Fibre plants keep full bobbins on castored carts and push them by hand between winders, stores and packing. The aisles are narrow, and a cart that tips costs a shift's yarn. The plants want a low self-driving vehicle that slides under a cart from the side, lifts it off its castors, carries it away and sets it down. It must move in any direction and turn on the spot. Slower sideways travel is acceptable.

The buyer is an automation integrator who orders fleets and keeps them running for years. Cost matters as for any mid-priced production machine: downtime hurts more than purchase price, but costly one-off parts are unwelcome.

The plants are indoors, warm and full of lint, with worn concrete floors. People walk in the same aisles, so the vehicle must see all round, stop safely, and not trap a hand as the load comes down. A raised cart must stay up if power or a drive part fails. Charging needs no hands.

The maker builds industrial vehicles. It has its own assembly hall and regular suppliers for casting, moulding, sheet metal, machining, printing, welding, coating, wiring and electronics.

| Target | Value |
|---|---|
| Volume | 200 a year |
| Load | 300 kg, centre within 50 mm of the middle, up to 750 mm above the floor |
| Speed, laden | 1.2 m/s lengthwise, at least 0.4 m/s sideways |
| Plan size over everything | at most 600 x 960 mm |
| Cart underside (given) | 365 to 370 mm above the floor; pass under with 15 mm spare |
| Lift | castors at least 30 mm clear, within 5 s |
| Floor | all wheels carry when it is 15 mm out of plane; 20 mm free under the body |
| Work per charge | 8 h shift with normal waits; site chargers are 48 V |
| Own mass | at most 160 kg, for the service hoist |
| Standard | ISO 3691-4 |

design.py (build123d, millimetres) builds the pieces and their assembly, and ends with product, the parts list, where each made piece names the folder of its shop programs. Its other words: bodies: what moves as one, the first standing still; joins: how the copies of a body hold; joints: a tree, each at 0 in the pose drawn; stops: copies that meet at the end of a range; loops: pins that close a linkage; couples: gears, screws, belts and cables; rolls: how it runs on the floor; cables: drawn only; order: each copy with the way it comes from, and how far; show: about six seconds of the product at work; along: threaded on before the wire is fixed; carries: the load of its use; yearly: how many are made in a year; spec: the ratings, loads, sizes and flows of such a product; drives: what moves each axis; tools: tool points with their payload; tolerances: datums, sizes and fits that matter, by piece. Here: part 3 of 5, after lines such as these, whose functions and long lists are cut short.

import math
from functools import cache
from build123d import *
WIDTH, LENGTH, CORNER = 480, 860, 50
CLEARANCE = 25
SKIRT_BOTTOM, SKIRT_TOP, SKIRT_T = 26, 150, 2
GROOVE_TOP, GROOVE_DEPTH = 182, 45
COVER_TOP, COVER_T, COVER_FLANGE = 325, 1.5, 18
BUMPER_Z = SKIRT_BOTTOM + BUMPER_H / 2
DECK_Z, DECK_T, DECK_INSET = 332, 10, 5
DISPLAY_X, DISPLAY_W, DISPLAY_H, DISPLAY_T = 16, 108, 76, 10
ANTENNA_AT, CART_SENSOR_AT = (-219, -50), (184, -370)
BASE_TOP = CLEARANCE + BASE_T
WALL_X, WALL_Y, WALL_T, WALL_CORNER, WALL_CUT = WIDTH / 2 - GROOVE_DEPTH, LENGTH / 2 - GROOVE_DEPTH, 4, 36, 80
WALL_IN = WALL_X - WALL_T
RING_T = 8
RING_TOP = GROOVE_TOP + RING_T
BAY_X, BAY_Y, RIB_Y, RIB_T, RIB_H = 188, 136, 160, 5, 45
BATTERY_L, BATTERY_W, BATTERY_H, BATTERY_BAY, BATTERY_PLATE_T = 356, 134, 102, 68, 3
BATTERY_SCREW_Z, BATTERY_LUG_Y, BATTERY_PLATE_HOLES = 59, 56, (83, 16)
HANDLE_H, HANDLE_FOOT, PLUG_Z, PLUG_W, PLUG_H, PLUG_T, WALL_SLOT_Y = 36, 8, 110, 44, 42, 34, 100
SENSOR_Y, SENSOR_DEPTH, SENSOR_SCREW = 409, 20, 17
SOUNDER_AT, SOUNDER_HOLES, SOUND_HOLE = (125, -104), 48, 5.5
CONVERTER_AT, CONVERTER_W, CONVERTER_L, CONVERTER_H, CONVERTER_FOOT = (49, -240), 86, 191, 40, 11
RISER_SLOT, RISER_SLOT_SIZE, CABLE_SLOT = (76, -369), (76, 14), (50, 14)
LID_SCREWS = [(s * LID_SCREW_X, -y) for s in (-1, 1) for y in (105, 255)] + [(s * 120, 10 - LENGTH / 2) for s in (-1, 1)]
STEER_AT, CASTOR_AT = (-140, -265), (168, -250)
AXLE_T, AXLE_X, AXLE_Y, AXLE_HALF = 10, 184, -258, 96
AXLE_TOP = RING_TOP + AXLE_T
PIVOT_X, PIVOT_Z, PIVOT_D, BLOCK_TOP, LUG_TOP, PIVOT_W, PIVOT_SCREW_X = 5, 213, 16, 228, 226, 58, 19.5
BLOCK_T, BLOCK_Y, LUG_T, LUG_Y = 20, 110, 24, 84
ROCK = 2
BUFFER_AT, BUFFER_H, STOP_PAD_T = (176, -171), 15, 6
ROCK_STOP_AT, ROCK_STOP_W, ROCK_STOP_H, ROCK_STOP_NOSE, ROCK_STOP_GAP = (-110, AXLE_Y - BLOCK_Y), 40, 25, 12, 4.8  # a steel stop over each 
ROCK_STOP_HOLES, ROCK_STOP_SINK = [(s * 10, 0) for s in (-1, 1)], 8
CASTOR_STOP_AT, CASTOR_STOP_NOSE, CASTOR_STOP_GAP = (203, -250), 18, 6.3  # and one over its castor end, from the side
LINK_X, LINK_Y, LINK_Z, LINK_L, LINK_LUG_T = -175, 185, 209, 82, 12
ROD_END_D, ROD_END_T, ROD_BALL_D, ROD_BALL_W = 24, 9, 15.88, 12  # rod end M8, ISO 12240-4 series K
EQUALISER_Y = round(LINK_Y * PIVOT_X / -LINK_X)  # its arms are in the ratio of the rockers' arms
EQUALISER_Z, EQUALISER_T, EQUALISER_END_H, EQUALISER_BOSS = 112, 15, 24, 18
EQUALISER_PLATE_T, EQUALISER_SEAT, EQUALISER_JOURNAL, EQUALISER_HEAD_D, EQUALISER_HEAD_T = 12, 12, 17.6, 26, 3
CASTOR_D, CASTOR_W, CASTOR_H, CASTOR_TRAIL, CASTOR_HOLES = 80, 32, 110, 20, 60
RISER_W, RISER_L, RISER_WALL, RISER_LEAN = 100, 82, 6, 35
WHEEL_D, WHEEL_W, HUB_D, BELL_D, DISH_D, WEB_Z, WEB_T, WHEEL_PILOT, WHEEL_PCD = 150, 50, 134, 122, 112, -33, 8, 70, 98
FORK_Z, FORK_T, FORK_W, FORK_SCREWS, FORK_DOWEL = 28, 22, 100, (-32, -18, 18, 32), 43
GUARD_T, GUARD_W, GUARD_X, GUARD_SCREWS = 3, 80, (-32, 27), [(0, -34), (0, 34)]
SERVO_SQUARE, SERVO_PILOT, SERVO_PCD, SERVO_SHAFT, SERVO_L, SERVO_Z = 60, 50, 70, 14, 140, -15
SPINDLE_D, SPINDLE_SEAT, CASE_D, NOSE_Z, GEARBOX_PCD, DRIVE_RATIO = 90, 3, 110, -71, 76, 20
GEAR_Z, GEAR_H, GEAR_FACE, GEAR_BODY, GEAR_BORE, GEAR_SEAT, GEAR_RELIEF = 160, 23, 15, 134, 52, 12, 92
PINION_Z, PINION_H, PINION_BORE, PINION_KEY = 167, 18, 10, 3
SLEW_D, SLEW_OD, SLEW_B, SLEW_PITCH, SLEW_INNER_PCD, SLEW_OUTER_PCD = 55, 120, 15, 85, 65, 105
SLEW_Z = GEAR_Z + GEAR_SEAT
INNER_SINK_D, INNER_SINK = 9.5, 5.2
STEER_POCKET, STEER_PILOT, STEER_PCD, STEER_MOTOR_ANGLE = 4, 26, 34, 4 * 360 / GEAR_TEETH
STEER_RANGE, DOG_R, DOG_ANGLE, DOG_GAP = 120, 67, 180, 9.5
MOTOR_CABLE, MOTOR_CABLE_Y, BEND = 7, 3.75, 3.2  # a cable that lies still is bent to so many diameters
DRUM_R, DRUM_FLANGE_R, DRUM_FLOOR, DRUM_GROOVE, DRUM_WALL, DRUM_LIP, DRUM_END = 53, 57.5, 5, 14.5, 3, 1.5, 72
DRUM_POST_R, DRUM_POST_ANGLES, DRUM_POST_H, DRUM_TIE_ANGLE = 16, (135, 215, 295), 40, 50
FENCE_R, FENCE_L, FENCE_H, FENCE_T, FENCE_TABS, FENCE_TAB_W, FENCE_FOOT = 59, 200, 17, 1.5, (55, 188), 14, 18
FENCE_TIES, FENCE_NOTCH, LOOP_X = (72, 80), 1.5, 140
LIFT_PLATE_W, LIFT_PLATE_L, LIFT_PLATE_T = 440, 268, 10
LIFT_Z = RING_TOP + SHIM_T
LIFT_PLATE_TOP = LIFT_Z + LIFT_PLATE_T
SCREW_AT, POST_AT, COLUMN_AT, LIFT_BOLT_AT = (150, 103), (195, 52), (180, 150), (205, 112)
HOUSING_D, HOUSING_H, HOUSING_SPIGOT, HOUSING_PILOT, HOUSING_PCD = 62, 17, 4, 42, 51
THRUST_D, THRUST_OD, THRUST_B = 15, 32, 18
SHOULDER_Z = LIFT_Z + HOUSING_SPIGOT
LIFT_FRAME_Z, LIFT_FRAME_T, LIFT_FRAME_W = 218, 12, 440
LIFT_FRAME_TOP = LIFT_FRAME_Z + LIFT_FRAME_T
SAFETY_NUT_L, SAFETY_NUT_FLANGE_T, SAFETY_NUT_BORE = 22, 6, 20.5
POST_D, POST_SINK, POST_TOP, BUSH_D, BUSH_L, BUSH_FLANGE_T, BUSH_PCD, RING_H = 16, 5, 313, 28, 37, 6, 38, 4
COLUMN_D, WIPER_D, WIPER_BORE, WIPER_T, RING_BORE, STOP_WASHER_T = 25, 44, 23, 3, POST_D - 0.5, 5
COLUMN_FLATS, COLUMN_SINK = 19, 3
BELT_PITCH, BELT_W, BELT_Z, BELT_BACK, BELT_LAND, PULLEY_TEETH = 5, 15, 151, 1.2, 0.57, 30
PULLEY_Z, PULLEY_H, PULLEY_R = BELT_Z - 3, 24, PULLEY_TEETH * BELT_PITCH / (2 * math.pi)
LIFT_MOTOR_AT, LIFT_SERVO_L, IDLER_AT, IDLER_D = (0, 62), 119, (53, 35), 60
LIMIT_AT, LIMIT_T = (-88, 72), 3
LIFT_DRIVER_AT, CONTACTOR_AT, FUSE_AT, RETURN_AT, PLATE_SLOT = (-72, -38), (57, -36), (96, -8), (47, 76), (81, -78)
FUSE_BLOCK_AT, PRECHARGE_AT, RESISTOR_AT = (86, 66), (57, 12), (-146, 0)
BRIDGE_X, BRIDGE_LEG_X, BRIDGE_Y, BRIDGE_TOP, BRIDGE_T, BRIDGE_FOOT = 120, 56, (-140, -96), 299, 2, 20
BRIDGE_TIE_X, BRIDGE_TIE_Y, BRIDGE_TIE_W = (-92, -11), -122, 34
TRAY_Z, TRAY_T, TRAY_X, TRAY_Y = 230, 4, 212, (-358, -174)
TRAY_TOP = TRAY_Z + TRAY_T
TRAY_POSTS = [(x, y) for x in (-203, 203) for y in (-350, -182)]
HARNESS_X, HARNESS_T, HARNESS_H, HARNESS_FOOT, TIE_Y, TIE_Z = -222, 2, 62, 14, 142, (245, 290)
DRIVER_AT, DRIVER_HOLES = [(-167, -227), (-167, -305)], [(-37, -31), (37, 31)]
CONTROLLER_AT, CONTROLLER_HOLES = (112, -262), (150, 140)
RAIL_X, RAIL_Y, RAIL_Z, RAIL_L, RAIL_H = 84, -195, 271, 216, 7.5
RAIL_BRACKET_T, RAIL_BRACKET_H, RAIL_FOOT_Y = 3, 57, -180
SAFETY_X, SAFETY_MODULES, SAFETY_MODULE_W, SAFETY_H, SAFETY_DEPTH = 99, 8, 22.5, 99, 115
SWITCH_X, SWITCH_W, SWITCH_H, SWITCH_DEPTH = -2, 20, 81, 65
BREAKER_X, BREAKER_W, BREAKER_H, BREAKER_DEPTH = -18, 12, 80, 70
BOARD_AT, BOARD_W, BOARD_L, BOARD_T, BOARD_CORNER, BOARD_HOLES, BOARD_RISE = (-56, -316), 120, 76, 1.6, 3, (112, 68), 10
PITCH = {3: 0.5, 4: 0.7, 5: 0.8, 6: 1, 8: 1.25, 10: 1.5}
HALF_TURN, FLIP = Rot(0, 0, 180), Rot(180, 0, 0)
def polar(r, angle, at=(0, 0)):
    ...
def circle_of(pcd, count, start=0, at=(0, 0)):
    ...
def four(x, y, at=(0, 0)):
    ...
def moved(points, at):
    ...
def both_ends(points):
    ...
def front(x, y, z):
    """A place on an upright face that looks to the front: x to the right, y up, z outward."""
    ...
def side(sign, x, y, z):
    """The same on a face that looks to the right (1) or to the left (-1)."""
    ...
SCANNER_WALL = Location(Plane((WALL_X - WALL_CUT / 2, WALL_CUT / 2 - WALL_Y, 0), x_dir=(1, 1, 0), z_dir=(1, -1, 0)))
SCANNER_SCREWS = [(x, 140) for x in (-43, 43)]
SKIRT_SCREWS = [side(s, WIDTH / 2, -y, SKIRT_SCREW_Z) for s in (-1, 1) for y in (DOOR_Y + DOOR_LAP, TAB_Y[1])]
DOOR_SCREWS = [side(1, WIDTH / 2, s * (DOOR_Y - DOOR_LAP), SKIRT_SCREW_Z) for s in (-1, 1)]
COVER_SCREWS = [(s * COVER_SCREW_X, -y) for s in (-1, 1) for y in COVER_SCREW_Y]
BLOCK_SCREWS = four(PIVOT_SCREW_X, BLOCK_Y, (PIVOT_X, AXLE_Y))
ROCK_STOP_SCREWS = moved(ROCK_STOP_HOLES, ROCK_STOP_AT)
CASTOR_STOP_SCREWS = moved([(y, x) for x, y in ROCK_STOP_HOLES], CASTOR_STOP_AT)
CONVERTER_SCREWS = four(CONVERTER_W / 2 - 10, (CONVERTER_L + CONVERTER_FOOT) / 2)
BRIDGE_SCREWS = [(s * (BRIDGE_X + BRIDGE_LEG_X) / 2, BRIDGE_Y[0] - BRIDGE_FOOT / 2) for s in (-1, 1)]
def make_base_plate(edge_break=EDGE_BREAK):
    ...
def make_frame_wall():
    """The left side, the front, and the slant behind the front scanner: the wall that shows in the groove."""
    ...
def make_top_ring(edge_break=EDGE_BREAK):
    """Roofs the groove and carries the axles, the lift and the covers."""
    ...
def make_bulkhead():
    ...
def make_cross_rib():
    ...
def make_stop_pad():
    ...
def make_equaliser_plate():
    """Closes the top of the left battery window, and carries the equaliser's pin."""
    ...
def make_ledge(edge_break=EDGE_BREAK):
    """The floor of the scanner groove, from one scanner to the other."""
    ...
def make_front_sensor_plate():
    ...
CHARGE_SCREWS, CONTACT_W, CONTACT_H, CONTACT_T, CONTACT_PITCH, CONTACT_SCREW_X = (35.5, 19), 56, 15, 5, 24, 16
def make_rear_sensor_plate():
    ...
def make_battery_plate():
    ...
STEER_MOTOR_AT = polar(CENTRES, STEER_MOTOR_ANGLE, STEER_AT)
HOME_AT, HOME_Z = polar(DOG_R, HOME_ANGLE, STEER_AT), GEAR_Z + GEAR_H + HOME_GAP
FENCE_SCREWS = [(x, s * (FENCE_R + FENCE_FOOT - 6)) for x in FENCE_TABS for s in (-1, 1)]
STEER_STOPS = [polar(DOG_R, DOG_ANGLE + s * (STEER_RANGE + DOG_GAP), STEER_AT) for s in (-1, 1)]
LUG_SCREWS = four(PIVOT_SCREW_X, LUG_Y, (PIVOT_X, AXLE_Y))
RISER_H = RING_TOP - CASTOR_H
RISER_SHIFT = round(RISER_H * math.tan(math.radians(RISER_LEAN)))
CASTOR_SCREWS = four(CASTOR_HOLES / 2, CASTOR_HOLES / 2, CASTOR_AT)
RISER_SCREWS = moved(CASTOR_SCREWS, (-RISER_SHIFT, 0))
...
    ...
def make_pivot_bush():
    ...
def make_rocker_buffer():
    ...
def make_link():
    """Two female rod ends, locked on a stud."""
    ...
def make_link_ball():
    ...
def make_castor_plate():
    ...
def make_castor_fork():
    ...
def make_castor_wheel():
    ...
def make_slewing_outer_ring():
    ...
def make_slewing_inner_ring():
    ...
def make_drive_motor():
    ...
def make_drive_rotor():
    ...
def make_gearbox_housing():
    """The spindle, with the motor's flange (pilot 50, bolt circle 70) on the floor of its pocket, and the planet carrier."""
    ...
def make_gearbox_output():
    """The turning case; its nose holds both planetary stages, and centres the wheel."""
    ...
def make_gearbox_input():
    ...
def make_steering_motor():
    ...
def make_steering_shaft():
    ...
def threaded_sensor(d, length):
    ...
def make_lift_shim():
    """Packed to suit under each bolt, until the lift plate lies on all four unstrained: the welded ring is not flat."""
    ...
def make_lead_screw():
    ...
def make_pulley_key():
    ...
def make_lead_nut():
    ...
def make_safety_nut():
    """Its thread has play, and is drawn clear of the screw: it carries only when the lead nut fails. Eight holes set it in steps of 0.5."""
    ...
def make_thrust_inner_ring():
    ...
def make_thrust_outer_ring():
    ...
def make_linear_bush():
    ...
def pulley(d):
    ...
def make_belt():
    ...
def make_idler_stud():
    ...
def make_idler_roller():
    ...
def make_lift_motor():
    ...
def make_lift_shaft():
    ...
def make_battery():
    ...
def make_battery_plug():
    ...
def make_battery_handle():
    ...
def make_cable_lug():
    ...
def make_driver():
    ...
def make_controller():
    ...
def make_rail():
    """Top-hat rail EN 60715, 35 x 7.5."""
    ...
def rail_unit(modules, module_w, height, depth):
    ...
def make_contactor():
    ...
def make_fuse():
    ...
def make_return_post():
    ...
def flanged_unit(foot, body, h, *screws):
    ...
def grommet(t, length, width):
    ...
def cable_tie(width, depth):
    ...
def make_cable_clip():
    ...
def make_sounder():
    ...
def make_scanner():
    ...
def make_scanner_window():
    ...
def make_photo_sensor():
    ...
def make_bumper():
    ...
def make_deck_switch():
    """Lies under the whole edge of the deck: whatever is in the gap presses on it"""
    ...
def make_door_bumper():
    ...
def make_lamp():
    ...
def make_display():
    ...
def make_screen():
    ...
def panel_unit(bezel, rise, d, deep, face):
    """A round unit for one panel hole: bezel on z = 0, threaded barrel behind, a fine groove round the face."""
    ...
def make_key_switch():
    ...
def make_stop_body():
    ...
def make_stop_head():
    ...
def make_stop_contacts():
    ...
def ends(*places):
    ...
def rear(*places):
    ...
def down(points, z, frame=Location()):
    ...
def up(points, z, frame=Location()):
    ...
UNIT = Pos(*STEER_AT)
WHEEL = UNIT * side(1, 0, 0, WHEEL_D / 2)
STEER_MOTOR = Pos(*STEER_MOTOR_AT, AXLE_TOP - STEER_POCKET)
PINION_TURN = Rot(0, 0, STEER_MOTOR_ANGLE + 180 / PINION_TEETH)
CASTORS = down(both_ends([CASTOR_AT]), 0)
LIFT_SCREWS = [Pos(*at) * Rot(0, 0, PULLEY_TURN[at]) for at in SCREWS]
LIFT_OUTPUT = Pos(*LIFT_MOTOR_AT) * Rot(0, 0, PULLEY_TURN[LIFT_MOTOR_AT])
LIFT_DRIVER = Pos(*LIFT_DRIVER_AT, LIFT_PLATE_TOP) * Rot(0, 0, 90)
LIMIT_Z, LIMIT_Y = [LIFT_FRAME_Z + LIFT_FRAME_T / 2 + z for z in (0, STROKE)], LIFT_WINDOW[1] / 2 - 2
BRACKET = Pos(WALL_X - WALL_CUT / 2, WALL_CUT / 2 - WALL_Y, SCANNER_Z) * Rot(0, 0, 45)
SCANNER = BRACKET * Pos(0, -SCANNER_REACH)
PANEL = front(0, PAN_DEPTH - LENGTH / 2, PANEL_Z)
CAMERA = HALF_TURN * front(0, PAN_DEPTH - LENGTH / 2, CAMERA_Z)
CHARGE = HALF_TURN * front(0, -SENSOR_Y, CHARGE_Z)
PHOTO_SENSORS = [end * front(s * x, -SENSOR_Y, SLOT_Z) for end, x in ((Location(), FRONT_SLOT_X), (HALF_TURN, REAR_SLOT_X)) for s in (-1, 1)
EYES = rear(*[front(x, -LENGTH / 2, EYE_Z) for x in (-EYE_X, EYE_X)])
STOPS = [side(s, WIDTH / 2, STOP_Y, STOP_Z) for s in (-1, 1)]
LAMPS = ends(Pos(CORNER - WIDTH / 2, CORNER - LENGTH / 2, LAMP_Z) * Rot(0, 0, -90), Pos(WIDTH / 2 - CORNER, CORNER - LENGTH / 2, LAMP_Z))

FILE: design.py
PIVOT_ENDS = ends(*[Pos(PIVOT_X, AXLE_Y, PIVOT_Z) * turn for turn in (Location(), HALF_TURN)])
BUFFERS = [Pos(BUFFER_AT[0], s * BUFFER_AT[1], RING_TOP - BUFFER_H - round((BUFFER_AT[0] - s * PIVOT_X) * math.tan(math.radians(ROCK)), 1)) for s in (1, -1)]
EQUALISER = side(1, LINK_X - EQUALISER_T / 2, EQUALISER_Y, EQUALISER_Z)
EQUALISER_PIN = EQUALISER * Pos(0, 0, -1.5)
LINK_EYES = [Pos(LINK_X, s * LINK_Y, z) * Rot(-s * 90, 0, 0) for z in (LINK_Z, LINK_Z - LINK_L) for s in (-1, 1)]  # on the rockers, then on the equaliser
DOOR = side(1, WIDTH / 2, 0, 0)
LUGGED, LUG_SPLAY = [at for at in CONTACT_SCREWS if at[0] < 0], 20
CONTACT_WASHERS = [CHARGE * Pos(*at, -SLEEVE_HEAD_H - CABLE_LUG_T * (at in LUGGED)) * FLIP for at in CONTACT_SCREWS]
BATTERY_FACE = side(1, WALL_X, 0, BATTERY_SCREW_Z)
BEHIND = Pos(0, 0, -COVER_T) * FLIP
RAIL = HALF_TURN * front(RAIL_X, RAIL_Y, RAIL_Z) * Rot(0, 0, -90)
CONVERTER = HALF_TURN * Pos(*CONVERTER_AT, BASE_TOP)
CLIP_Y, CLIP_Z = (-55, -180), 300
LID_TOP = COVER_TOP + COVER_T

AT = {
    "Base plate": [Pos(0, 0, CLEARANCE)],
    "Frame wall": ends(Location()),
    "Top ring": [Pos(0, 0, GROOVE_TOP)],
    "Bulkhead": ends(front(0, -BATTERY_BAY, BASE_TOP)),
    "Cross rib": ends(front(0, RIB_T - RIB_Y, GROOVE_TOP)),
    "Stop pad": [BUFFERS[0] * Pos(0, 0, -STOP_PAD_T), BUFFERS[1] * FLIP],
    "Equaliser plate": [EQUALISER_PIN * Pos(-EQUALISER_Y, 0, -EQUALISER_PLATE_T)],
    "Ledge": ends(Pos(0, 0, SKIRT_TOP - SKIRT_T)),
    "Front sensor plate": [front(0, -SENSOR_Y, 0)],
    "Rear sensor plate": rear(front(0, -SENSOR_Y, 0)),
    "Rocker buffer": BUFFERS,
    "Rocker": ends(Pos(0, 0, RING_TOP)),
    "Pivot block": [at * Pos(0, -BLOCK_Y) for at in PIVOT_ENDS],
    "Rocker lug": [at * Pos(0, -LUG_Y) for at in PIVOT_ENDS],
    "Pivot bush": [at * front(0, -LUG_Y - LUG_T / 2, 0) for at in PIVOT_ENDS],
    "Pivot pin": [at * front(0, BLOCK_T / 2 - BLOCK_Y, 0) for at in PIVOT_ENDS],
    "Block screw": ends(*down(BLOCK_SCREWS, BLOCK_TOP - BLOCK_SINK)),
    "Lug screw": ends(*down(LUG_SCREWS, LUG_TOP - LUG_SINK)),
    "Rocker stop": ends(Pos(*ROCK_STOP_AT, RING_TOP)),
    "Rocker stop screw": ends(*down(ROCK_STOP_SCREWS, RING_TOP + ROCK_STOP_H - ROCK_STOP_SINK)),
    "Castor stop": ends(Pos(*CASTOR_STOP_AT, RING_TOP) * Rot(0, 0, 90)),
    "Castor stop screw": ends(*down(CASTOR_STOP_SCREWS, RING_TOP + ROCK_STOP_H - ROCK_STOP_SINK)),
    "Equaliser": [EQUALISER],
    "Equaliser bush": [EQUALISER * FLIP],
    "Equaliser pin": [EQUALISER_PIN],
    "Equaliser washer": up([(0, 0)], -EQUALISER_PLATE_T, EQUALISER_PIN),
    "Equaliser screw, thread lock": up([(0, 0)], -EQUALISER_PLATE_T - 4, EQUALISER_PIN),
    "Link lug": [front(LINK_X, s * (LINK_FACE - LINK_LUG_T / 2), LINK_Z) for s in (-1, 1)],
    "Link": down([(LINK_X, -LINK_Y), (LINK_X, LINK_Y)], LINK_Z),
    "Link ball": LINK_EYES,
    "Link screw, thread lock": [at * Pos(0, 0, ROD_BALL_W / 2) for at in LINK_EYES],
    "Castor riser": ends(Pos(CASTOR_AT[0] - RISER_SHIFT / 2, CASTOR_AT[1], CASTOR_H + RISER_H / 2)),
    "Riser screw": ends(*down(RISER_SCREWS, AXLE_TOP - 0.04)),
    "Riser nut": ends(*up(RISER_SCREWS, RING_TOP - RISER_WALL), *down(CASTOR_SCREWS, CASTOR_H + RISER_WALL)),
    "Castor plate": CASTORS,
    "Castor fork": CASTORS,
    "Castor wheel": [at * side(1, 0, CASTOR_TRAIL, CASTOR_D / 2) for at in CASTORS],
    "Castor screw": ends(*up(CASTOR_SCREWS, CASTOR_H - 5)),
    "Steering gear": ends(UNIT * Pos(0, 0, GEAR_Z)),
    "Slewing outer ring": ends(UNIT * Pos(0, 0, SLEW_Z)),
    "Slewing inner ring": ends(UNIT * Pos(0, 0, SLEW_Z)),
    "Outer ring screw": ends(*down(circle_of(SLEW_OUTER_PCD, 8, 22.5), SLEW_Z + SLEW_B - 5.4, UNIT)),
    "Inner ring screw": ends(*down(circle_of(SLEW_INNER_PCD, 8, 22.5), AXLE_TOP - INNER_SINK, UNIT)),
    "Slewing hub": ends(UNIT * Pos(0, 0, SLEW_Z + SLEW_B) * Rot(0, 0, 22.5)),
    "Steering dog": ends(Pos(*polar(DOG_R, DOG_ANGLE, STEER_AT), GEAR_Z + GEAR_H)),
    "Steering stop": ends(*up(STEER_STOPS, RING_TOP)),
    "Home switch": ends(Pos(*HOME_AT, HOME_Z)),
    "Home switch nut": ends(Pos(*HOME_AT, AXLE_TOP)),
    "Steering motor": ends(STEER_MOTOR),
    "Steering shaft": ends(STEER_MOTOR * PINION_TURN),
    "Steering motor screw": ends(*up(circle_of(STEER_PCD, 4, 45, STEER_MOTOR_AT), RING_TOP)),
    "Steering pinion": ends(Pos(*STEER_MOTOR_AT, PINION_Z) * PINION_TURN),
    "Pinion washer": ends(Pos(*STEER_MOTOR_AT, PINION_Z - 1)),
    "Pinion screw, thread lock": ends(*up([STEER_MOTOR_AT], PINION_Z - 1)),
    "Fork": ends(WHEEL * Pos(0, 0, FORK_Z)),
    "Cable guard": ends(UNIT * Pos(0, 0, GEAR_Z - GUARD_T)),
    "Guard screw, thread lock": ends(*up(GUARD_SCREWS, GEAR_Z - GUARD_T, UNIT)),
    "Drum post": ends(*down(DRUM_POSTS, GEAR_Z, UNIT)),
    "Cable drum": ends(UNIT * Pos(0, 0, DRUM_Z)),
    "Drum screw": ends(*down(DRUM_POSTS, DRUM_Z + DRUM_FLOOR, UNIT)),
    "Drum tie": ends(UNIT * Pos(0, 0, DRUM_Z) * DRUM_TIE * Rot(0, 90, 0)),
    "Loop fence": ends(UNIT * Pos(0, 0, AXLE_TOP)),
    "Fence screw": ends(*down(FENCE_SCREWS, AXLE_TOP + FENCE_T, UNIT)),
    "Fence tie": ends(*[UNIT * Pos(x, FENCE_R - MOTOR_CABLE, AXLE_TOP + FENCE_NOTCH) * Rot(0, 0, 90) * Rot(0, 90, 0) for x in FENCE_TIES]),
    "Fork screw": ends(*down([(FORK_X, y) for y in FORK_SCREWS], GEAR_Z + FORK_SEAT, UNIT)),
    "Fork dowel": ends(*down([(FORK_X, -FORK_DOWEL), (FORK_X, FORK_DOWEL)], GEAR_Z - 9, UNIT)),
    "Drive motor": ends(WHEEL * Pos(0, 0, SERVO_Z)),
    "Drive rotor": ends(WHEEL * Pos(0, 0, SERVO_Z)),
    "Drive motor screw": ends(*down(circle_of(SERVO_PCD, 4, 45), SERVO_Z + 7, WHEEL)),
    "Gearbox housing": ends(WHEEL),
    "Gearbox input": ends(WHEEL),
    "Gearbox output": ends(WHEEL),
    "Gearbox screw": ends(*down(circle_of(GEARBOX_PCD, 4), FORK_Z + FORK_T, WHEEL)),
    "Wheel hub": ends(WHEEL),
    "Tread": ends(WHEEL),
    "Wheel screw": ends(*up(circle_of(WHEEL_PCD, 8, 22.5), WEB_Z - WEB_T, WHEEL)),
    "Lift shim": [Pos(x, y, RING_TOP) * Rot(0, 0, 180 * (x > 0)) for x, y in four(*LIFT_BOLT_AT)],
    "Lift plate": [Pos(0, 0, LIFT_Z)],
    "Lift bolt": down(four(*LIFT_BOLT_AT), LIFT_PLATE_TOP),
    "Bearing housing": down(SCREWS, LIFT_Z),
    "Housing screw": up([p for at in SCREWS for p in circle_of(HOUSING_PCD, 4, 0, at)], LIFT_Z - HOUSING_H),
    "Thrust bearing outer ring": down(SCREWS, SHOULDER_Z),
    "Thrust bearing inner ring": down(SCREWS, SHOULDER_Z),
    "Lead screw": [at * Pos(0, 0, SHOULDER_Z) for at in LIFT_SCREWS],

    "Lead nut": down(SCREWS, LIFT_FRAME_Z),
    "Safety nut": down(SCREWS, LIFT_FRAME_TOP),
    "Nut screw": down(NUT_SCREWS, LIFT_FRAME_TOP + SAFETY_NUT_FLANGE_T),
    "Pulley spacer": down(SCREWS, PULLEY_Z + PULLEY_H),
    "Screw pulley": [at * Pos(0, 0, PULLEY_Z) for at in LIFT_SCREWS],
    "Pulley key": [at * Pos(0, 0, PULLEY_Z) for at in LIFT_SCREWS],
    "Pulley lock nut": up(SCREWS, PULLEY_Z),
    "Belt": [Pos(0, 0, BELT_Z)],
    "Idler stud": down(IDLERS, LIFT_Z),
    "Idler roller": down(IDLERS, LIFT_Z),
    "Idler washer": down(IDLERS, LIFT_PLATE_TOP),
    "Idler nut": down(IDLERS, LIFT_PLATE_TOP + 2),
    "Lift motor": down([LIFT_MOTOR_AT], LIFT_PLATE_TOP),
    "Lift shaft": [LIFT_OUTPUT * Pos(0, 0, LIFT_PLATE_TOP)],
    "Lift motor screw": down(moved(LIFT_MOTOR_HOLES, LIFT_MOTOR_AT), LIFT_PLATE_TOP + 8),
    "Motor pulley": [LIFT_OUTPUT * Pos(0, 0, PULLEY_Z)],
    "Pulley washer": up([LIFT_MOTOR_AT], PULLEY_Z),
    "Pulley screw, thread lock": up([LIFT_MOTOR_AT], PULLEY_Z - 1.2),
    "Guide post": down(POSTS, LIFT_PLATE_TOP - POST_SINK),
    "Post screw, thread lock": up(POSTS, LIFT_Z + 0.08),
    "Post collar": down(POSTS, LIFT_PLATE_TOP),
    "Buffer ring": down(POSTS, LIFT_PLATE_TOP + COLLAR_H) + down(POSTS, POST_TOP - RING_H),
    "Stop washer": down(POSTS, POST_TOP),
    "Stop washer screw, thread lock": down(POSTS, POST_TOP + STOP_WASHER_T),
    "Lift frame": [Pos(0, 0, LIFT_FRAME_Z)],
    "Linear bush": down(POSTS, LIFT_FRAME_Z),
    "Bush screw": up([p for at in POSTS for p in circle_of(BUSH_PCD, 4, 45, at)], LIFT_FRAME_Z - BUSH_FLANGE_T),
    "Column": down(COLUMNS, LIFT_FRAME_TOP - COLUMN_SINK),
    "Column screw": up(COLUMNS, LIFT_FRAME_Z),
    "Deck": [Pos(0, 0, DECK_Z)],
    "Deck screw": down(COLUMNS, DECK_Z + DECK_T - 0.04),
    "Deck pad": [Pos(0, 0, DECK_Z + DECK_T)],
    "Limit bracket": down([LIMIT_AT], LIFT_PLATE_TOP),
    "Limit bracket screw, thread lock": down(moved(LIMIT_SCREWS, LIMIT_AT), LIFT_PLATE_TOP + LIMIT_T),
    "Limit switch": [front(LIMIT_AT[0], LIMIT_Y, z) for z in LIMIT_Z],
    "Limit switch nut": [front(LIMIT_AT[0], LIMIT_AT[1] + y, z) for y in (-LIMIT_T, 4) for z in LIMIT_Z],
    "Battery": [Pos(0, 0, BASE_TOP)],
    "Battery plate": [BATTERY_FACE],
    "Battery handle": [BATTERY_FACE * Pos(0, 0, BATTERY_PLATE_T)],
    "Battery screw, thread lock": down([(-BATTERY_LUG_Y, 0), (BATTERY_LUG_Y, 0)], BATTERY_PLATE_T + HANDLE_FOOT, BATTERY_FACE),
    "Battery plug": [side(1, WALL_X, 0, PLUG_Z)],
    "Wall grommet": [side(1, WALL_IN, -WALL_SLOT_Y, PLUG_Z) * Rot(0, 0, 90)],
    "Plate grommet": down([PLATE_SLOT], LIFT_Z),
    "Battery plate screw, thread lock": down(four(*BATTERY_PLATE_HOLES), BATTERY_PLATE_T, BATTERY_FACE),
    "Contactor": down([CONTACTOR_AT], LIFT_PLATE_TOP),
    "Fuse": down([FUSE_AT], LIFT_PLATE_TOP),
    "Return post": down([RETURN_AT], LIFT_PLATE_TOP),
    "Fuse block": down([FUSE_BLOCK_AT], LIFT_PLATE_TOP),
    "Precharge unit": down([PRECHARGE_AT], LIFT_PLATE_TOP),
    "Brake resistor": down([RESISTOR_AT], LIFT_PLATE_TOP),
    "Lift driver": [LIFT_DRIVER],
    "Power screw, thread lock": down(POWER_SCREWS, LIFT_PLATE_TOP + 4) + down(DRIVER_HOLES, 3, LIFT_DRIVER),
    "Sounder": down([SOUNDER_AT], BASE_TOP),
    "Sounder screw": down(four(SOUNDER_HOLES / 2, SOUNDER_HOLES / 2, SOUNDER_AT), BASE_TOP + 4),
    "Tray post": ends(*down(TRAY_POSTS, RING_TOP)),
    "Tray": ends(Pos(0, 0, TRAY_Z)),
    "Tray screw, thread lock": [Pos(x, y, TRAY_TOP + HARNESS_T * (x < 0 and abs(y) < 200)) for x, y in both_ends(TRAY_POSTS)],
    "Harness rail": [Pos(0, 0, TRAY_TOP)],
    "Cable tie": down([(HARNESS_X, -TIE_Y), (HARNESS_X, TIE_Y)], TIE_Z[0]),
    "Cable bridge": ends(Pos(0, 0, RING_TOP)),
    "Bridge screw, thread lock": ends(*down(BRIDGE_SCREWS, RING_TOP + BRIDGE_T)),
    "Bridge tie": ends(*[Pos(x - BRIDGE_TIE_W / 2, BRIDGE_TIE_Y, BRIDGE_TOP - BRIDGE_T) * Rot(0, 90, 0) for x in BRIDGE_TIE_X]),
    "Cable clip": [side(1, WIDTH / 2 - COVER_T, y, CLIP_Z) * FLIP for y in CLIP_Y],
    "Riser grommet": ends(Pos(*RISER_SLOT, GROOVE_TOP)),
    "Servo driver": ends(*down(DRIVER_AT, TRAY_TOP)),
    "Driver screw, thread lock": ends(*down([p for at in DRIVER_AT for p in moved(DRIVER_HOLES, at)], TRAY_TOP + 3)),
    "Board post": ends(*down(moved(BOARD_SCREWS, BOARD_AT), TRAY_TOP)),
    "IO board": ends(Pos(*BOARD_AT, TRAY_TOP + BOARD_RISE)),
    "Board screw": ends(*down(moved(BOARD_SCREWS, BOARD_AT), TRAY_TOP + BOARD_RISE + BOARD_T)),
    "Controller": down([CONTROLLER_AT], TRAY_TOP),
    "Controller screw, thread lock": down(moved(CONTROLLER_SCREWS, CONTROLLER_AT), TRAY_TOP + 2),
    "Rail bracket": rear(Pos(0, 0, TRAY_TOP)),
    "Rail bracket screw": down(RAIL_FOOT_SCREWS, TRAY_TOP + RAIL_BRACKET_T, HALF_TURN),
    "DIN rail": [RAIL],
    "DIN rail screw, thread lock": down([(0, y) for y in RAIL_SCREWS], 1, RAIL),
    "Safety controller": [RAIL * Pos(0, SAFETY_X - RAIL_X)],
    "Network switch": [RAIL * Pos(0, SWITCH_X - RAIL_X)],
    "Circuit breaker": [RAIL * Pos(0, BREAKER_X - RAIL_X)],
    "Converter": [CONVERTER],
    "Converter screw": down(CONVERTER_SCREWS, 4, CONVERTER),
    "Scanner bracket": ends(BRACKET),
    "Bracket screw, thread lock": ends(*down(SCANNER_SCREWS, BRACKET_T, SCANNER_WALL)),
    "Safety scanner": ends(SCANNER),
    "Scanner window": ends(SCANNER),
    "Scanner screw, thread lock": ends(*up(SCANNER_FEET, -BRACKET_T, SCANNER)),
    "Photoelectric sensor": PHOTO_SENSORS,
    "Sensor screw": [at * Pos(0, y, SENSOR_DEPTH - 4) for at in PHOTO_SENSORS for y in (-SENSOR_SCREW, SENSOR_SCREW)],
    "Charge block": [CHARGE],
    "Charge block screw": down(four(*CHARGE_SCREWS), CHARGE_T - 5, CHARGE),
    "Charge contact": down([(0, -CONTACT_PITCH / 2), (0, CONTACT_PITCH / 2)], CHARGE_T - CONTACT_SINK, CHARGE),
    "Contact screw": down(CONTACT_SCREWS, CHARGE_T - CONTACT_SINK + CONTACT_T, CHARGE),
    "Contact sleeve": down(CONTACT_SCREWS, 0, CHARGE),
    "Cable lug": [CHARGE * Pos(x, y, -SLEEVE_HEAD_H) * Rot(0, 0, math.copysign(LUG_SPLAY, y)) * FLIP for x, y in LUGGED],
    "Contact washer": CONTACT_WASHERS,
    "Contact nut": [at * Pos(0, 0, 1.2) for at in CONTACT_WASHERS],
    "Front skirt": [Location()],
    "Rear skirt": [HALF_TURN],
    "Skirt screw, thread lock": ends(*SKIRT_SCREWS),
    "Bumper": ends(Pos(0, 0, SKIRT_BOTTOM)),
    "Side door": ends(DOOR),
    "Door screw": ends(*DOOR_SCREWS),
    "Door bumper": ends(DOOR * Pos(0, BUMPER_Z)),
    "Front cover": [Location()],
    "Rear cover": [HALF_TURN],
    "Cover screw, thread lock": ends(*down(COVER_SCREWS, RING_TOP + COVER_T)),
    "Clinch nut": ends(*up(LID_SCREWS, COVER_TOP - COVER_T)),
    "Lamp lens": LAMPS,
    "Lamp": LAMPS,
    "Panel pan": [PANEL],
    "Display": [PANEL * Pos(DISPLAY_X, 0)],
    "Screen": [PANEL * Pos(DISPLAY_X, 0)],
    "Display screw": up(moved(DISPLAY_SCREWS, (DISPLAY_X, 0)), -COVER_T, PANEL),
    "Button": down(BUTTONS, 0, PANEL),
    "Key switch": down([KEY_AT], 0, PANEL),
    "Service socket": down([SERVICE_AT], 0, PANEL),
    "Panel nut": up([*BUTTONS, KEY_AT, SERVICE_AT], -COVER_T, PANEL) + [CAMERA * BEHIND],
    "Camera pan": [CAMERA],
    "Camera": [CAMERA],
    "Docking eye": EYES,
    "Docking eye nut": [at * BEHIND for at in EYES],
    "Emergency stop body": STOPS,
    "Emergency stop head": STOPS,
    "Emergency stop nut": [at * BEHIND for at in STOPS],
    "Emergency stop contacts": STOPS,
    "Top cover": [Pos(0, 0, COVER_TOP)],
    "Top cover screw, thread lock": ends(*down(LID_SCREWS, LID_TOP)),
    "Deck switch": [Pos(0, 0, LID_TOP)],
    "Wiper": down(COLUMNS, COVER_TOP),
    "Antenna": ends(Pos(*ANTENNA_AT, LID_TOP)),
    "Antenna nut": ends(*up([ANTENNA_AT], COVER_TOP)),
    "Cart sensor": ends(Pos(*CART_SENSOR_AT, LID_TOP)),
    "Cart sensor nut": ends(*up([CART_SENSOR_AT], COVER_TOP)),
}

if __name__ == "__main__":
    assembly = Compound(children=[
        *[at * make_base_plate() for at in AT["Base plate"]],  # Base plate
        *[at * make_frame_wall() for at in AT["Frame wall"]],  # Frame wall
        *[at * make_top_ring() for at in AT["Top ring"]],  # Top ring
        *[at * make_bulkhead() for at in AT["Bulkhead"]],  # Bulkhead
        *[at * make_cross_rib() for at in AT["Cross rib"]],  # Cross rib
        *[at * make_stop_pad() for at in AT["Stop pad"]],  # Stop pad
        *[at * make_equaliser_plate() for at in AT["Equaliser plate"]],  # Equaliser plate
        *[at * make_ledge() for at in AT["Ledge"]],  # Ledge
        *[at * make_front_sensor_plate() for at in AT["Front sensor plate"]],  # Front sensor plate
        *[at * make_rear_sensor_plate() for at in AT["Rear sensor plate"]],  # Rear sensor plate
        *[at * make_rocker_buffer() for at in AT["Rocker buffer"]],  # Rocker buffer
        *[at * make_rocker() for at in AT["Rocker"]],  # Rocker
        *[at * make_pivot_block() for at in AT["Pivot block"]],  # Pivot block
        *[at * make_rocker_lug() for at in AT["Rocker lug"]],  # Rocker lug
        *[at * make_pivot_bush() for at in AT["Pivot bush"]],  # Pivot bush
        *[at * make_pivot_pin() for at in AT["Pivot pin"]],  # Pivot pin
        *[at * cap_screw(8, 30) for at in AT["Block screw"]],  # Block screw
        *[at * cap_screw(8, 25) for at in AT["Lug screw"]],  # Lug screw
        *[at * make_rocker_stop() for at in AT["Rocker stop"]],  # Rocker stop
        *[at * cap_screw(8, 25) for at in AT["Rocker stop screw"]],  # Rocker stop screw
        *[at * make_castor_stop() for at in AT["Castor stop"]],  # Castor stop
        *[at * cap_screw(8, 25) for at in AT["Castor stop screw"]],  # Castor stop screw
        *[at * make_equaliser() for at in AT["Equaliser"]],  # Equaliser
        *[at * make_pivot_bush() for at in AT["Equaliser bush"]],  # Equaliser bush
        *[at * make_equaliser_pin() for at in AT["Equaliser pin"]],  # Equaliser pin
        *[at * washer(8.4, 21, 4) for at in AT["Equaliser washer"]],  # Equaliser washer
        *[at * cap_screw(8, 20) for at in AT["Equaliser screw, thread lock"]],  # Equaliser screw, thread lock
        *[at * make_link_lug() for at in AT["Link lug"]],  # Link lug
        *[at * make_link() for at in AT["Link"]],  # Link
        *[at * make_link_ball() for at in AT["Link ball"]],  # Link ball
        *[at * button_screw(8, 25) for at in AT["Link screw, thread lock"]],  # Link screw, thread lock
        *[at * make_castor_riser() for at in AT["Castor riser"]],  # Castor riser
        *[at * sunk_screw(8, 30) for at in AT["Riser screw"]],  # Riser screw
        *[at * lock_nut(8, 13, 6.8, 9.2) for at in AT["Riser nut"]],  # Riser nut
        *[at * make_castor_plate() for at in AT["Castor plate"]],  # Castor plate
        *[at * make_castor_fork() for at in AT["Castor fork"]],  # Castor fork
        *[at * make_castor_wheel() for at in AT["Castor wheel"]],  # Castor wheel
        *[at * cap_screw(8, 25) for at in AT["Castor screw"]],  # Castor screw
        *[at * make_steering_gear() for at in AT["Steering gear"]],  # Steering gear
        *[at * make_slewing_outer_ring() for at in AT["Slewing outer ring"]],  # Slewing outer ring
        *[at * make_slewing_inner_ring() for at in AT["Slewing inner ring"]],  # Slewing inner ring
        *[at * cap_screw(5, 16) for at in AT["Outer ring screw"]],  # Outer ring screw
        *[at * cap_screw(5, 20) for at in AT["Inner ring screw"]],  # Inner ring screw
        *[at * make_slewing_hub() for at in AT["Slewing hub"]],  # Slewing hub
        *[at * cap_screw(5, 8) for at in AT["Steering dog"]],  # Steering dog
        *[at * cap_screw(5, 8) for at in AT["Steering stop"]],  # Steering stop
        *[at * threaded_sensor(8, 32) for at in AT["Home switch"]],  # Home switch
        *[at * nut(8, 13, 4) for at in AT["Home switch nut"]],  # Home switch nut
        *[at * make_steering_motor() for at in AT["Steering motor"]],  # Steering motor
        *[at * make_steering_shaft() for at in AT["Steering shaft"]],  # Steering shaft
        *[at * cap_screw(4, 12) for at in AT["Steering motor screw"]],  # Steering motor screw
        *[at * make_steering_pinion() for at in AT["Steering pinion"]],  # Steering pinion
        *[at * washer(4.3, 16, 1) for at in AT["Pinion washer"]],  # Pinion washer
        *[at * cap_screw(4, 10) for at in AT["Pinion screw, thread lock"]],  # Pinion screw, thread lock
        *[at * make_fork() for at in AT["Fork"]],  # Fork
        *[at * make_cable_guard() for at in AT["Cable guard"]],  # Cable guard
        *[at * button_screw(4, 10) for at in AT["Guard screw, thread lock"]],  # Guard screw, thread lock
        *[at * standoff(5, 8, DRUM_POST_H) for at in AT["Drum post"]],  # Drum post
        *[at * make_cable_drum() for at in AT["Cable drum"]],  # Cable drum
        *[at * button_screw(5, 12) for at in AT["Drum screw"]],  # Drum screw
        *[at * cable_tie(DRUM_WALL + MOTOR_CABLE, DRUM_GROOVE) for at in AT["Drum tie"]],  # Drum tie
        *[at * make_loop_fence() for at in AT["Loop fence"]],  # Loop fence
        *[at * button_screw(4, 8) for at in AT["Fence screw"]],  # Fence screw
        *[at * cable_tie(FENCE_T + MOTOR_CABLE, FENCE_H - FENCE_NOTCH) for at in AT["Fence tie"]],  # Fence tie
        *[at * cap_screw(6, 20) for at in AT["Fork screw"]],  # Fork screw
        *[at * dowel(4, 16) for at in AT["Fork dowel"]],  # Fork dowel
        *[at * make_drive_motor() for at in AT["Drive motor"]],  # Drive motor
        *[at * make_drive_rotor() for at in AT["Drive rotor"]],  # Drive rotor
        *[at * cap_screw(5, 16) for at in AT["Drive motor screw"]],  # Drive motor screw
        *[at * make_gearbox_housing() for at in AT["Gearbox housing"]],  # Gearbox housing
        *[at * make_gearbox_input() for at in AT["Gearbox input"]],  # Gearbox input
        *[at * make_gearbox_output() for at in AT["Gearbox output"]],  # Gearbox output
        *[at * cap_screw(6, 30) for at in AT["Gearbox screw"]],  # Gearbox screw
        *[at * make_wheel_hub() for at in AT["Wheel hub"]],  # Wheel hub
        *[at * make_tread() for at in AT["Tread"]],  # Tread
        *[at * cap_screw(5, 16) for at in AT["Wheel screw"]],  # Wheel screw
        *[at * make_lift_shim() for at in AT["Lift shim"]],  # Lift shim
        *[at * make_lift_plate() for at in AT["Lift plate"]],  # Lift plate
        *[at * cap_screw(8, 18) for at in AT["Lift bolt"]],  # Lift bolt
        *[at * make_bearing_housing() for at in AT["Bearing housing"]],  # Bearing housing
        *[at * cap_screw(5, 25) for at in AT["Housing screw"]],  # Housing screw
        *[at * make_thrust_outer_ring() for at in AT["Thrust bearing outer ring"]],  # Thrust bearing outer ring
        *[at * make_thrust_inner_ring() for at in AT["Thrust bearing inner ring"]],  # Thrust bearing inner ring
        *[at * make_lead_screw() for at in AT["Lead screw"]],  # Lead screw
        *[at * make_lead_nut() for at in AT["Lead nut"]],  # Lead nut
        *[at * make_safety_nut() for at in AT["Safety nut"]],  # Safety nut
        *[at * cap_screw(6, 25) for at in AT["Nut screw"]],  # Nut screw
        *[at * make_pulley_spacer() for at in AT["Pulley spacer"]],  # Pulley spacer
        *[at * pulley(THRUST_D) for at in AT["Screw pulley"]],  # Screw pulley
        *[at * make_pulley_key() for at in AT["Pulley key"]],  # Pulley key
        *[at * nut(12, 18, 6) for at in AT["Pulley lock nut"]],  # Pulley lock nut
        *[at * make_belt() for at in AT["Belt"]],  # Belt
        *[at * make_idler_stud() for at in AT["Idler stud"]],  # Idler stud
        *[at * make_idler_roller() for at in AT["Idler roller"]],  # Idler roller
        *[at * washer(10.5, 20, 2) for at in AT["Idler washer"]],  # Idler washer
        *[at * nut(10, 16, 8.4) for at in AT["Idler nut"]],  # Idler nut
        *[at * make_lift_motor() for at in AT["Lift motor"]],  # Lift motor
        *[at * make_lift_shaft() for at in AT["Lift shaft"]],  # Lift shaft
        *[at * cap_screw(5, 16) for at in AT["Lift motor screw"]],  # Lift motor screw
        *[at * pulley(SERVO_SHAFT) for at in AT["Motor pulley"]],  # Motor pulley
        *[at * washer(5.3, 20, 1.2) for at in AT["Pulley washer"]],  # Pulley washer
        *[at * cap_screw(5, 12) for at in AT["Pulley screw, thread lock"]],  # Pulley screw, thread lock
        *[at * make_guide_post() for at in AT["Guide post"]],  # Guide post
        *[at * sunk_screw(6, 16) for at in AT["Post screw, thread lock"]],  # Post screw, thread lock
        *[at * make_post_collar() for at in AT["Post collar"]],  # Post collar
        *[at * make_buffer_ring() for at in AT["Buffer ring"]],  # Buffer ring
        *[at * make_stop_washer() for at in AT["Stop washer"]],  # Stop washer
        *[at * button_screw(6, 16) for at in AT["Stop washer screw, thread lock"]],  # Stop washer screw, thread lock
        *[at * make_lift_frame() for at in AT["Lift frame"]],  # Lift frame
        *[at * make_linear_bush() for at in AT["Linear bush"]],  # Linear bush
        *[at * cap_screw(4, 16) for at in AT["Bush screw"]],  # Bush screw
        *[at * make_column() for at in AT["Column"]],  # Column
        *[at * cap_screw(8, 25) for at in AT["Column screw"]],  # Column screw
        *[at * make_deck() for at in AT["Deck"]],  # Deck
        *[at * sunk_screw(8, 30) for at in AT["Deck screw"]],  # Deck screw
        *[at * make_deck_pad() for at in AT["Deck pad"]],  # Deck pad
        *[at * make_limit_bracket() for at in AT["Limit bracket"]],  # Limit bracket
        *[at * button_screw(5, 10) for at in AT["Limit bracket screw, thread lock"]],  # Limit bracket screw, thread lock
        *[at * threaded_sensor(12, 45) for at in AT["Limit switch"]],  # Limit switch
        *[at * nut(12, 17, 4) for at in AT["Limit switch nut"]],  # Limit switch nut
        *[at * make_battery() for at in AT["Battery"]],  # Battery
        *[at * make_battery_plate() for at in AT["Battery plate"]],  # Battery plate
        *[at * make_battery_handle() for at in AT["Battery handle"]],  # Battery handle
        *[at * cap_screw(6, 20) for at in AT["Battery screw, thread lock"]],  # Battery screw, thread lock
        *[at * make_battery_plug() for at in AT["Battery plug"]],  # Battery plug
        *[at * grommet(WALL_T, *CABLE_SLOT) for at in AT["Wall grommet"]],  # Wall grommet
        *[at * grommet(LIFT_PLATE_T, *CABLE_SLOT) for at in AT["Plate grommet"]],  # Plate grommet
        *[at * button_screw(4, 8) for at in AT["Battery plate screw, thread lock"]],  # Battery plate screw, thread lock
        *[at * make_contactor() for at in AT["Contactor"]],  # Contactor
        *[at * make_fuse() for at in AT["Fuse"]],  # Fuse
        *[at * make_return_post() for at in AT["Return post"]],  # Return post
        *[at * flanged_unit((46, 60), (46, 40), 30, *FUSE_BLOCK_HOLES) for at in AT["Fuse block"]],  # Fuse block
        *[at * flanged_unit((42, 24), (23, 24), 28, *PRECHARGE_HOLES) for at in AT["Precharge unit"]],  # Precharge unit
        *[at * flanged_unit((40, 112), (40, 88), 14, *RESISTOR_HOLES) for at in AT["Brake resistor"]],  # Brake resistor
        *[at * make_driver() for at in AT["Lift driver"]],  # Lift driver
        *[at * cap_screw(4, 12) for at in AT["Power screw, thread lock"]],  # Power screw, thread lock
        *[at * make_sounder() for at in AT["Sounder"]],  # Sounder
        *[at * button_screw(4, 8) for at in AT["Sounder screw"]],  # Sounder screw
        *[at * standoff(5, 8, TRAY_Z - RING_TOP) for at in AT["Tray post"]],  # Tray post
        *[at * make_tray() for at in AT["Tray"]],  # Tray
        *[at * button_screw(5, 12) for at in AT["Tray screw, thread lock"]],  # Tray screw, thread lock
        *[at * make_harness_rail() for at in AT["Harness rail"]],  # Harness rail
        *[at * cable_tie(TIE_Z[1] - TIE_Z[0], HARNESS_T + 6) for at in AT["Cable tie"]],  # Cable tie
        *[at * make_cable_bridge() for at in AT["Cable bridge"]],  # Cable bridge
        *[at * button_screw(5, 10) for at in AT["Bridge screw, thread lock"]],  # Bridge screw, thread lock
        *[at * cable_tie(BRIDGE_TIE_W, BRIDGE_T + 5.3) for at in AT["Bridge tie"]],  # Bridge tie
        *[at * make_cable_clip() for at in AT["Cable clip"]],  # Cable clip
        *[at * grommet(RING_T, *RISER_SLOT_SIZE) for at in AT["Riser grommet"]],  # Riser grommet
        *[at * make_driver() for at in AT["Servo driver"]],  # Servo driver
        *[at * button_screw(4, 8) for at in AT["Driver screw, thread lock"]],  # Driver screw, thread lock
        *[at * standoff(3, 5.5, BOARD_RISE) for at in AT["Board post"]],  # Board post
        *[at * make_io_board() for at in AT["IO board"]],  # IO board
        *[at * button_screw(3, 6) for at in AT["Board screw"]],  # Board screw
        *[at * make_controller() for at in AT["Controller"]],  # Controller
        *[at * button_screw(4, 8) for at in AT["Controller screw, thread lock"]],  # Controller screw, thread lock
        *[at * make_rail_bracket() for at in AT["Rail bracket"]],  # Rail bracket
        *[at * button_screw(4, 8) for at in AT["Rail bracket screw"]],  # Rail bracket screw
        *[at * make_rail() for at in AT["DIN rail"]],  # DIN rail
        *[at * button_screw(4, 8) for at in AT["DIN rail screw, thread lock"]],  # DIN rail screw, thread lock
        *[at * rail_unit(SAFETY_MODULES, SAFETY_MODULE_W, SAFETY_H, SAFETY_DEPTH) for at in AT["Safety controller"]],  # Safety controller
        *[at * rail_unit(1, SWITCH_W, SWITCH_H, SWITCH_DEPTH) for at in AT["Network switch"]],  # Network switch
        *[at * rail_unit(1, BREAKER_W, BREAKER_H, BREAKER_DEPTH) for at in AT["Circuit breaker"]],  # Circuit breaker
        *[at * flanged_unit((CONVERTER_W, CONVERTER_L + 2 * CONVERTER_FOOT), (CONVERTER_W, CONVERTER_L), CONVERTER_H, *CONVERTER_SCREWS) for at in AT["Converter"]],  # Converter
        *[at * button_screw(4, 8) for at in AT["Converter screw"]],  # Converter screw
        *[at * make_scanner_bracket() for at in AT["Scanner bracket"]],  # Scanner bracket
        *[at * button_screw(4, 8) for at in AT["Bracket screw, thread lock"]],  # Bracket screw, thread lock
        *[at * make_scanner() for at in AT["Safety scanner"]],  # Safety scanner
        *[at * make_scanner_window() for at in AT["Scanner window"]],  # Scanner window
        *[at * cap_screw(4, 10) for at in AT["Scanner screw, thread lock"]],  # Scanner screw, thread lock
        *[at * make_photo_sensor() for at in AT["Photoelectric sensor"]],  # Photoelectric sensor
        *[at * cap_screw(3, 20) for at in AT["Sensor screw"]],  # Sensor screw
        *[at * make_charge_block() for at in AT["Charge block"]],  # Charge block
        *[at * cap_screw(4, 20) for at in AT["Charge block screw"]],  # Charge block screw
        *[at * make_charge_contact() for at in AT["Charge contact"]],  # Charge contact
        *[at * sunk_screw(5, 40) for at in AT["Contact screw"]],  # Contact screw
        *[at * make_contact_sleeve() for at in AT["Contact sleeve"]],  # Contact sleeve
        *[at * make_cable_lug() for at in AT["Cable lug"]],  # Cable lug
        *[at * washer(5.3, 11, 1.2) for at in AT["Contact washer"]],  # Contact washer
        *[at * nut(5, 8, 4.7) for at in AT["Contact nut"]],  # Contact nut
        *[at * make_front_skirt() for at in AT["Front skirt"]],  # Front skirt
        *[at * make_rear_skirt() for at in AT["Rear skirt"]],  # Rear skirt
        *[at * button_screw(5, 10) for at in AT["Skirt screw, thread lock"]],  # Skirt screw, thread lock
        *[at * make_bumper() for at in AT["Bumper"]],  # Bumper
        *[at * make_side_door() for at in AT["Side door"]],  # Side door
        *[at * button_screw(5, 10) for at in AT["Door screw"]],  # Door screw
        *[at * make_door_bumper() for at in AT["Door bumper"]],  # Door bumper
        *[at * make_front_cover() for at in AT["Front cover"]],  # Front cover
        *[at * make_rear_cover() for at in AT["Rear cover"]],  # Rear cover
        *[at * button_screw(5, 8) for at in AT["Cover screw, thread lock"]],  # Cover screw, thread lock
        *[at * make_clinch_nut() for at in AT["Clinch nut"]],  # Clinch nut
        *[at * make_lamp_lens() for at in AT["Lamp lens"]],  # Lamp lens
        *[at * make_lamp() for at in AT["Lamp"]],  # Lamp
        *[at * make_panel_pan() for at in AT["Panel pan"]],  # Panel pan
        *[at * make_display() for at in AT["Display"]],  # Display
        *[at * make_screen() for at in AT["Screen"]],  # Screen
        *[at * button_screw(3, 6) for at in AT["Display screw"]],  # Display screw
        *[at * panel_unit(25, 2.5, 22, 30, 17) for at in AT["Button"]],  # Button
        *[at * make_key_switch() for at in AT["Key switch"]],  # Key switch
        *[at * panel_unit(26, 6, 22, 26, 16) for at in AT["Service socket"]],  # Service socket
        *[at * nut(22, 25, 3) for at in AT["Panel nut"]],  # Panel nut
        *[at * make_camera_pan() for at in AT["Camera pan"]],  # Camera pan
        *[at * panel_unit(30, 8, 22, 32, 14) for at in AT["Camera"]],  # Camera
        *[at * panel_unit(15, 2, 12, 20, 8) for at in AT["Docking eye"]],  # Docking eye
        *[at * nut(12, 15, 3) for at in AT["Docking eye nut"]],  # Docking eye nut
        *[at * make_stop_body() for at in AT["Emergency stop body"]],  # Emergency stop body
        *[at * make_stop_head() for at in AT["Emergency stop head"]],  # Emergency stop head
        *[at * washer(22, 29, 6) for at in AT["Emergency stop nut"]],  # Emergency stop nut
        *[at * make_stop_contacts() for at in AT["Emergency stop contacts"]],  # Emergency stop contacts

        *[at * make_top_cover() for at in AT["Top cover"]],  # Top cover
        *[at * button_screw(4, 8) for at in AT["Top cover screw, thread lock"]],  # Top cover screw, thread lock
        *[at * make_deck_switch() for at in AT["Deck switch"]],  # Deck switch
        *[at * make_wiper() for at in AT["Wiper"]],  # Wiper
        *[at * panel_unit(30, 15, 12, 12, 20) for at in AT["Antenna"]],  # Antenna
        *[at * nut(12, 15, 3) for at in AT["Antenna nut"]],  # Antenna nut
        *[at * panel_unit(22, 12, 18, 34, 14) for at in AT["Cart sensor"]],  # Cart sensor
        *[at * nut(18, 24, 4) for at in AT["Cart sensor nut"]],  # Cart sensor nut
    ])


# ---- The product
def every(*names):
    return [f"{name}-{k + 1}" for name in names for k in range(len(AT[name]))]


def share(k, count, *names):
    """The k-th of count equal shares of those pieces' copies."""
    return [c for name in names for c in every(name)[k * len(AT[name]) // count:(k + 1) * len(AT[name]) // count]]


def made(name, material, finish, **more):
    return {name: {"folder": name.lower().replace(" ", "_"), "material": material, "finish": finish, **more}}


def bought(name, sold_as, material, finish, grams, *threads, **more):
    return {name: {"bought": sold_as, "material": material, "finish": finish, "grams": grams, **({"threads": list(threads)} if threads else {}), **more}}


def thread(male, d, pitch, z0, z1, at=(0, 0)):
    return {"male": male, "d": d, "pitch": pitch, "from": [*at, z0], "to": [*at, z1]}


def tapped(d, z0, z1, points=((0, 0),)):
    return [thread(False, d, PITCH[d], z0, z1, at) for at in points]


def fine_nut(name, sold_as, d, pitch, h, grams):
    return bought(name, sold_as, "brass", "nickel", grams, thread(False, d, pitch, 0, h))


ORANGE, BLACK, STEEL, SHEET, ALLOY, ALU, ALU_SHEET = "#d8401c paint", "#232323 paint", "mild steel S235", "steel DC01", "alloy steel 42CrMo4", "aluminium 6061-T6", "aluminium 5052-H32"
DRIVE_SERVO = "servo motor 48 V 400 W, 1.27 N m, 3000 rpm, 60 mm, with safety encoder and 1.3 N m spring brake 24 V"
DRIVE_GEARBOX = "wheel-hub planetary gearbox 20:1, 45 N m, sealed, 250 kg radial, with a turning case and a sunk motor flange"
STEER_SERVO = "servo gear motor 48 V 100 W, 10 N m at 75 rpm from its planetary gearbox 40:1, absolute safety encoder"
LIFT_SERVO = "servo gear motor 48 V 400 W, 11 N m at 300 rpm from its right-angle planetary gearbox 10:1, encoder, 13 N m brake at the output"
SLEWING, CASTOR = "bolted crossed roller bearing 55 x 120 x 15, static 29.5 kN", "swivel castor, top plate 80 x 80, 80 x 32 polyurethane, 250 kg"
LEAD_SCREW, THRUST = "trapezoidal lead screw Tr20 x 4, thread 115 long, its end turned with a bearing collar 21 x 6, with greased bronze flange nut 21 long, 5.7 kN", "angular contact ball bearing pair 7002 DB, sealed, 15 x 32 x 18"
IDLER, SCANNER_NAME = f"belt tension roller {IDLER_D} x 22 on ball bearings, M10 stud", "safety laser scanner 24 V 4 W, 270 degrees, 32 field sets switched by 5 complementary pairs, Ethernet"
E_STOP, HMI = "low-profile emergency stop, 22 mm hole, 40 mm head, latching, 2 NC", "touch display 4.3 inch, 24 V 3 W"
DRIVER = "servo driver 48 V, 15 A, 45 A peak, CAN, with 24 V logic supply, two-channel safe stop 1 and safe torque off, encoder output and brake chopper"
LINK = f"link with two rod ends M8, ISO 12240-4, {LINK_L} between centres, 10 kN"
# Every screw without a lock nut, but for those of the doors and the charging contacts, takes medium thread lock, though only some names say so; the fork screws are class 12.9, at 12 N m
STANDARD = {
    "ISO10642 M5x40": ["Contact screw"],
    "ISO10642 M6x16": ["Post screw, thread lock"],
    "ISO10642 M8x30": ["Deck screw", "Riser screw"],
    "ISO2338 4x16": ["Fork dowel"],
    "ISO4762 M3x20": ["Sensor screw"],
    "ISO4762 M4x10": ["Pinion screw, thread lock", "Scanner screw, thread lock"],
    "ISO4762 M4x12": ["Steering motor screw", "Power screw, thread lock"],
    "ISO4762 M4x16": ["Bush screw"],
    "ISO4762 M4x20": ["Charge block screw"],
    "ISO4762 M5x12": ["Pulley screw, thread lock"],
    "ISO4762 M5x16": ["Outer ring screw", "Wheel screw", "Drive motor screw", "Lift motor screw"],
    "ISO4762 M5x20": ["Inner ring screw"],
    "ISO4762 M5x25": ["Housing screw"],
    "ISO4762 M5x8": ["Steering dog", "Steering stop"],
    "ISO4762 M6x20": ["Fork screw", "Battery screw, thread lock"],
    "ISO4762 M6x25": ["Nut screw"],
    "ISO4762 M6x30": ["Gearbox screw"],
    "ISO4762 M8x18": ["Lift bolt"],
    "ISO4762 M8x20": ["Equaliser screw, thread lock"],
    "ISO4762 M8x25": ["Lug screw", "Rocker stop screw", "Castor stop screw", "Column screw", "Castor screw"],
    "ISO4762 M8x30": ["Block screw"],
    "ISO7380 M3x6": ["Board screw", "Display screw"],
    "ISO7380 M4x10": ["Guard screw, thread lock"],
    "ISO7380 M4x8": ["Fence screw", "Battery plate screw, thread lock", "Sounder screw", "Converter screw", "Rail bracket screw", "Driver screw, thread lock", "Controller screw, thread lock", "DIN rail screw, thread lock", "Bracket screw, thread lock", "Top cover screw, thread lock"],
    "ISO7380 M5x10": ["Limit bracket screw, thread lock", "Skirt screw, thread lock", "Door screw", "Bridge screw, thread lock"],
    "ISO7380 M5x12": ["Tray screw, thread lock", "Drum screw"],
    "ISO7380 M5x8": ["Cover screw, thread lock"],
    "ISO7380 M6x16": ["Stop washer screw, thread lock"],
    "ISO7380 M8x25": ["Link screw, thread lock"],
    "ISO7089 M10": ["Idler washer"], "ISO4032 M10": ["Idler nut"], "ISO4032 M5": ["Contact nut"], "ISO7040 M8": ["Riser nut"], "CLINCH M4": ["Clinch nut"],
}
PIECES = {name: {"bought": size} for size, names in STANDARD.items() for name in names}
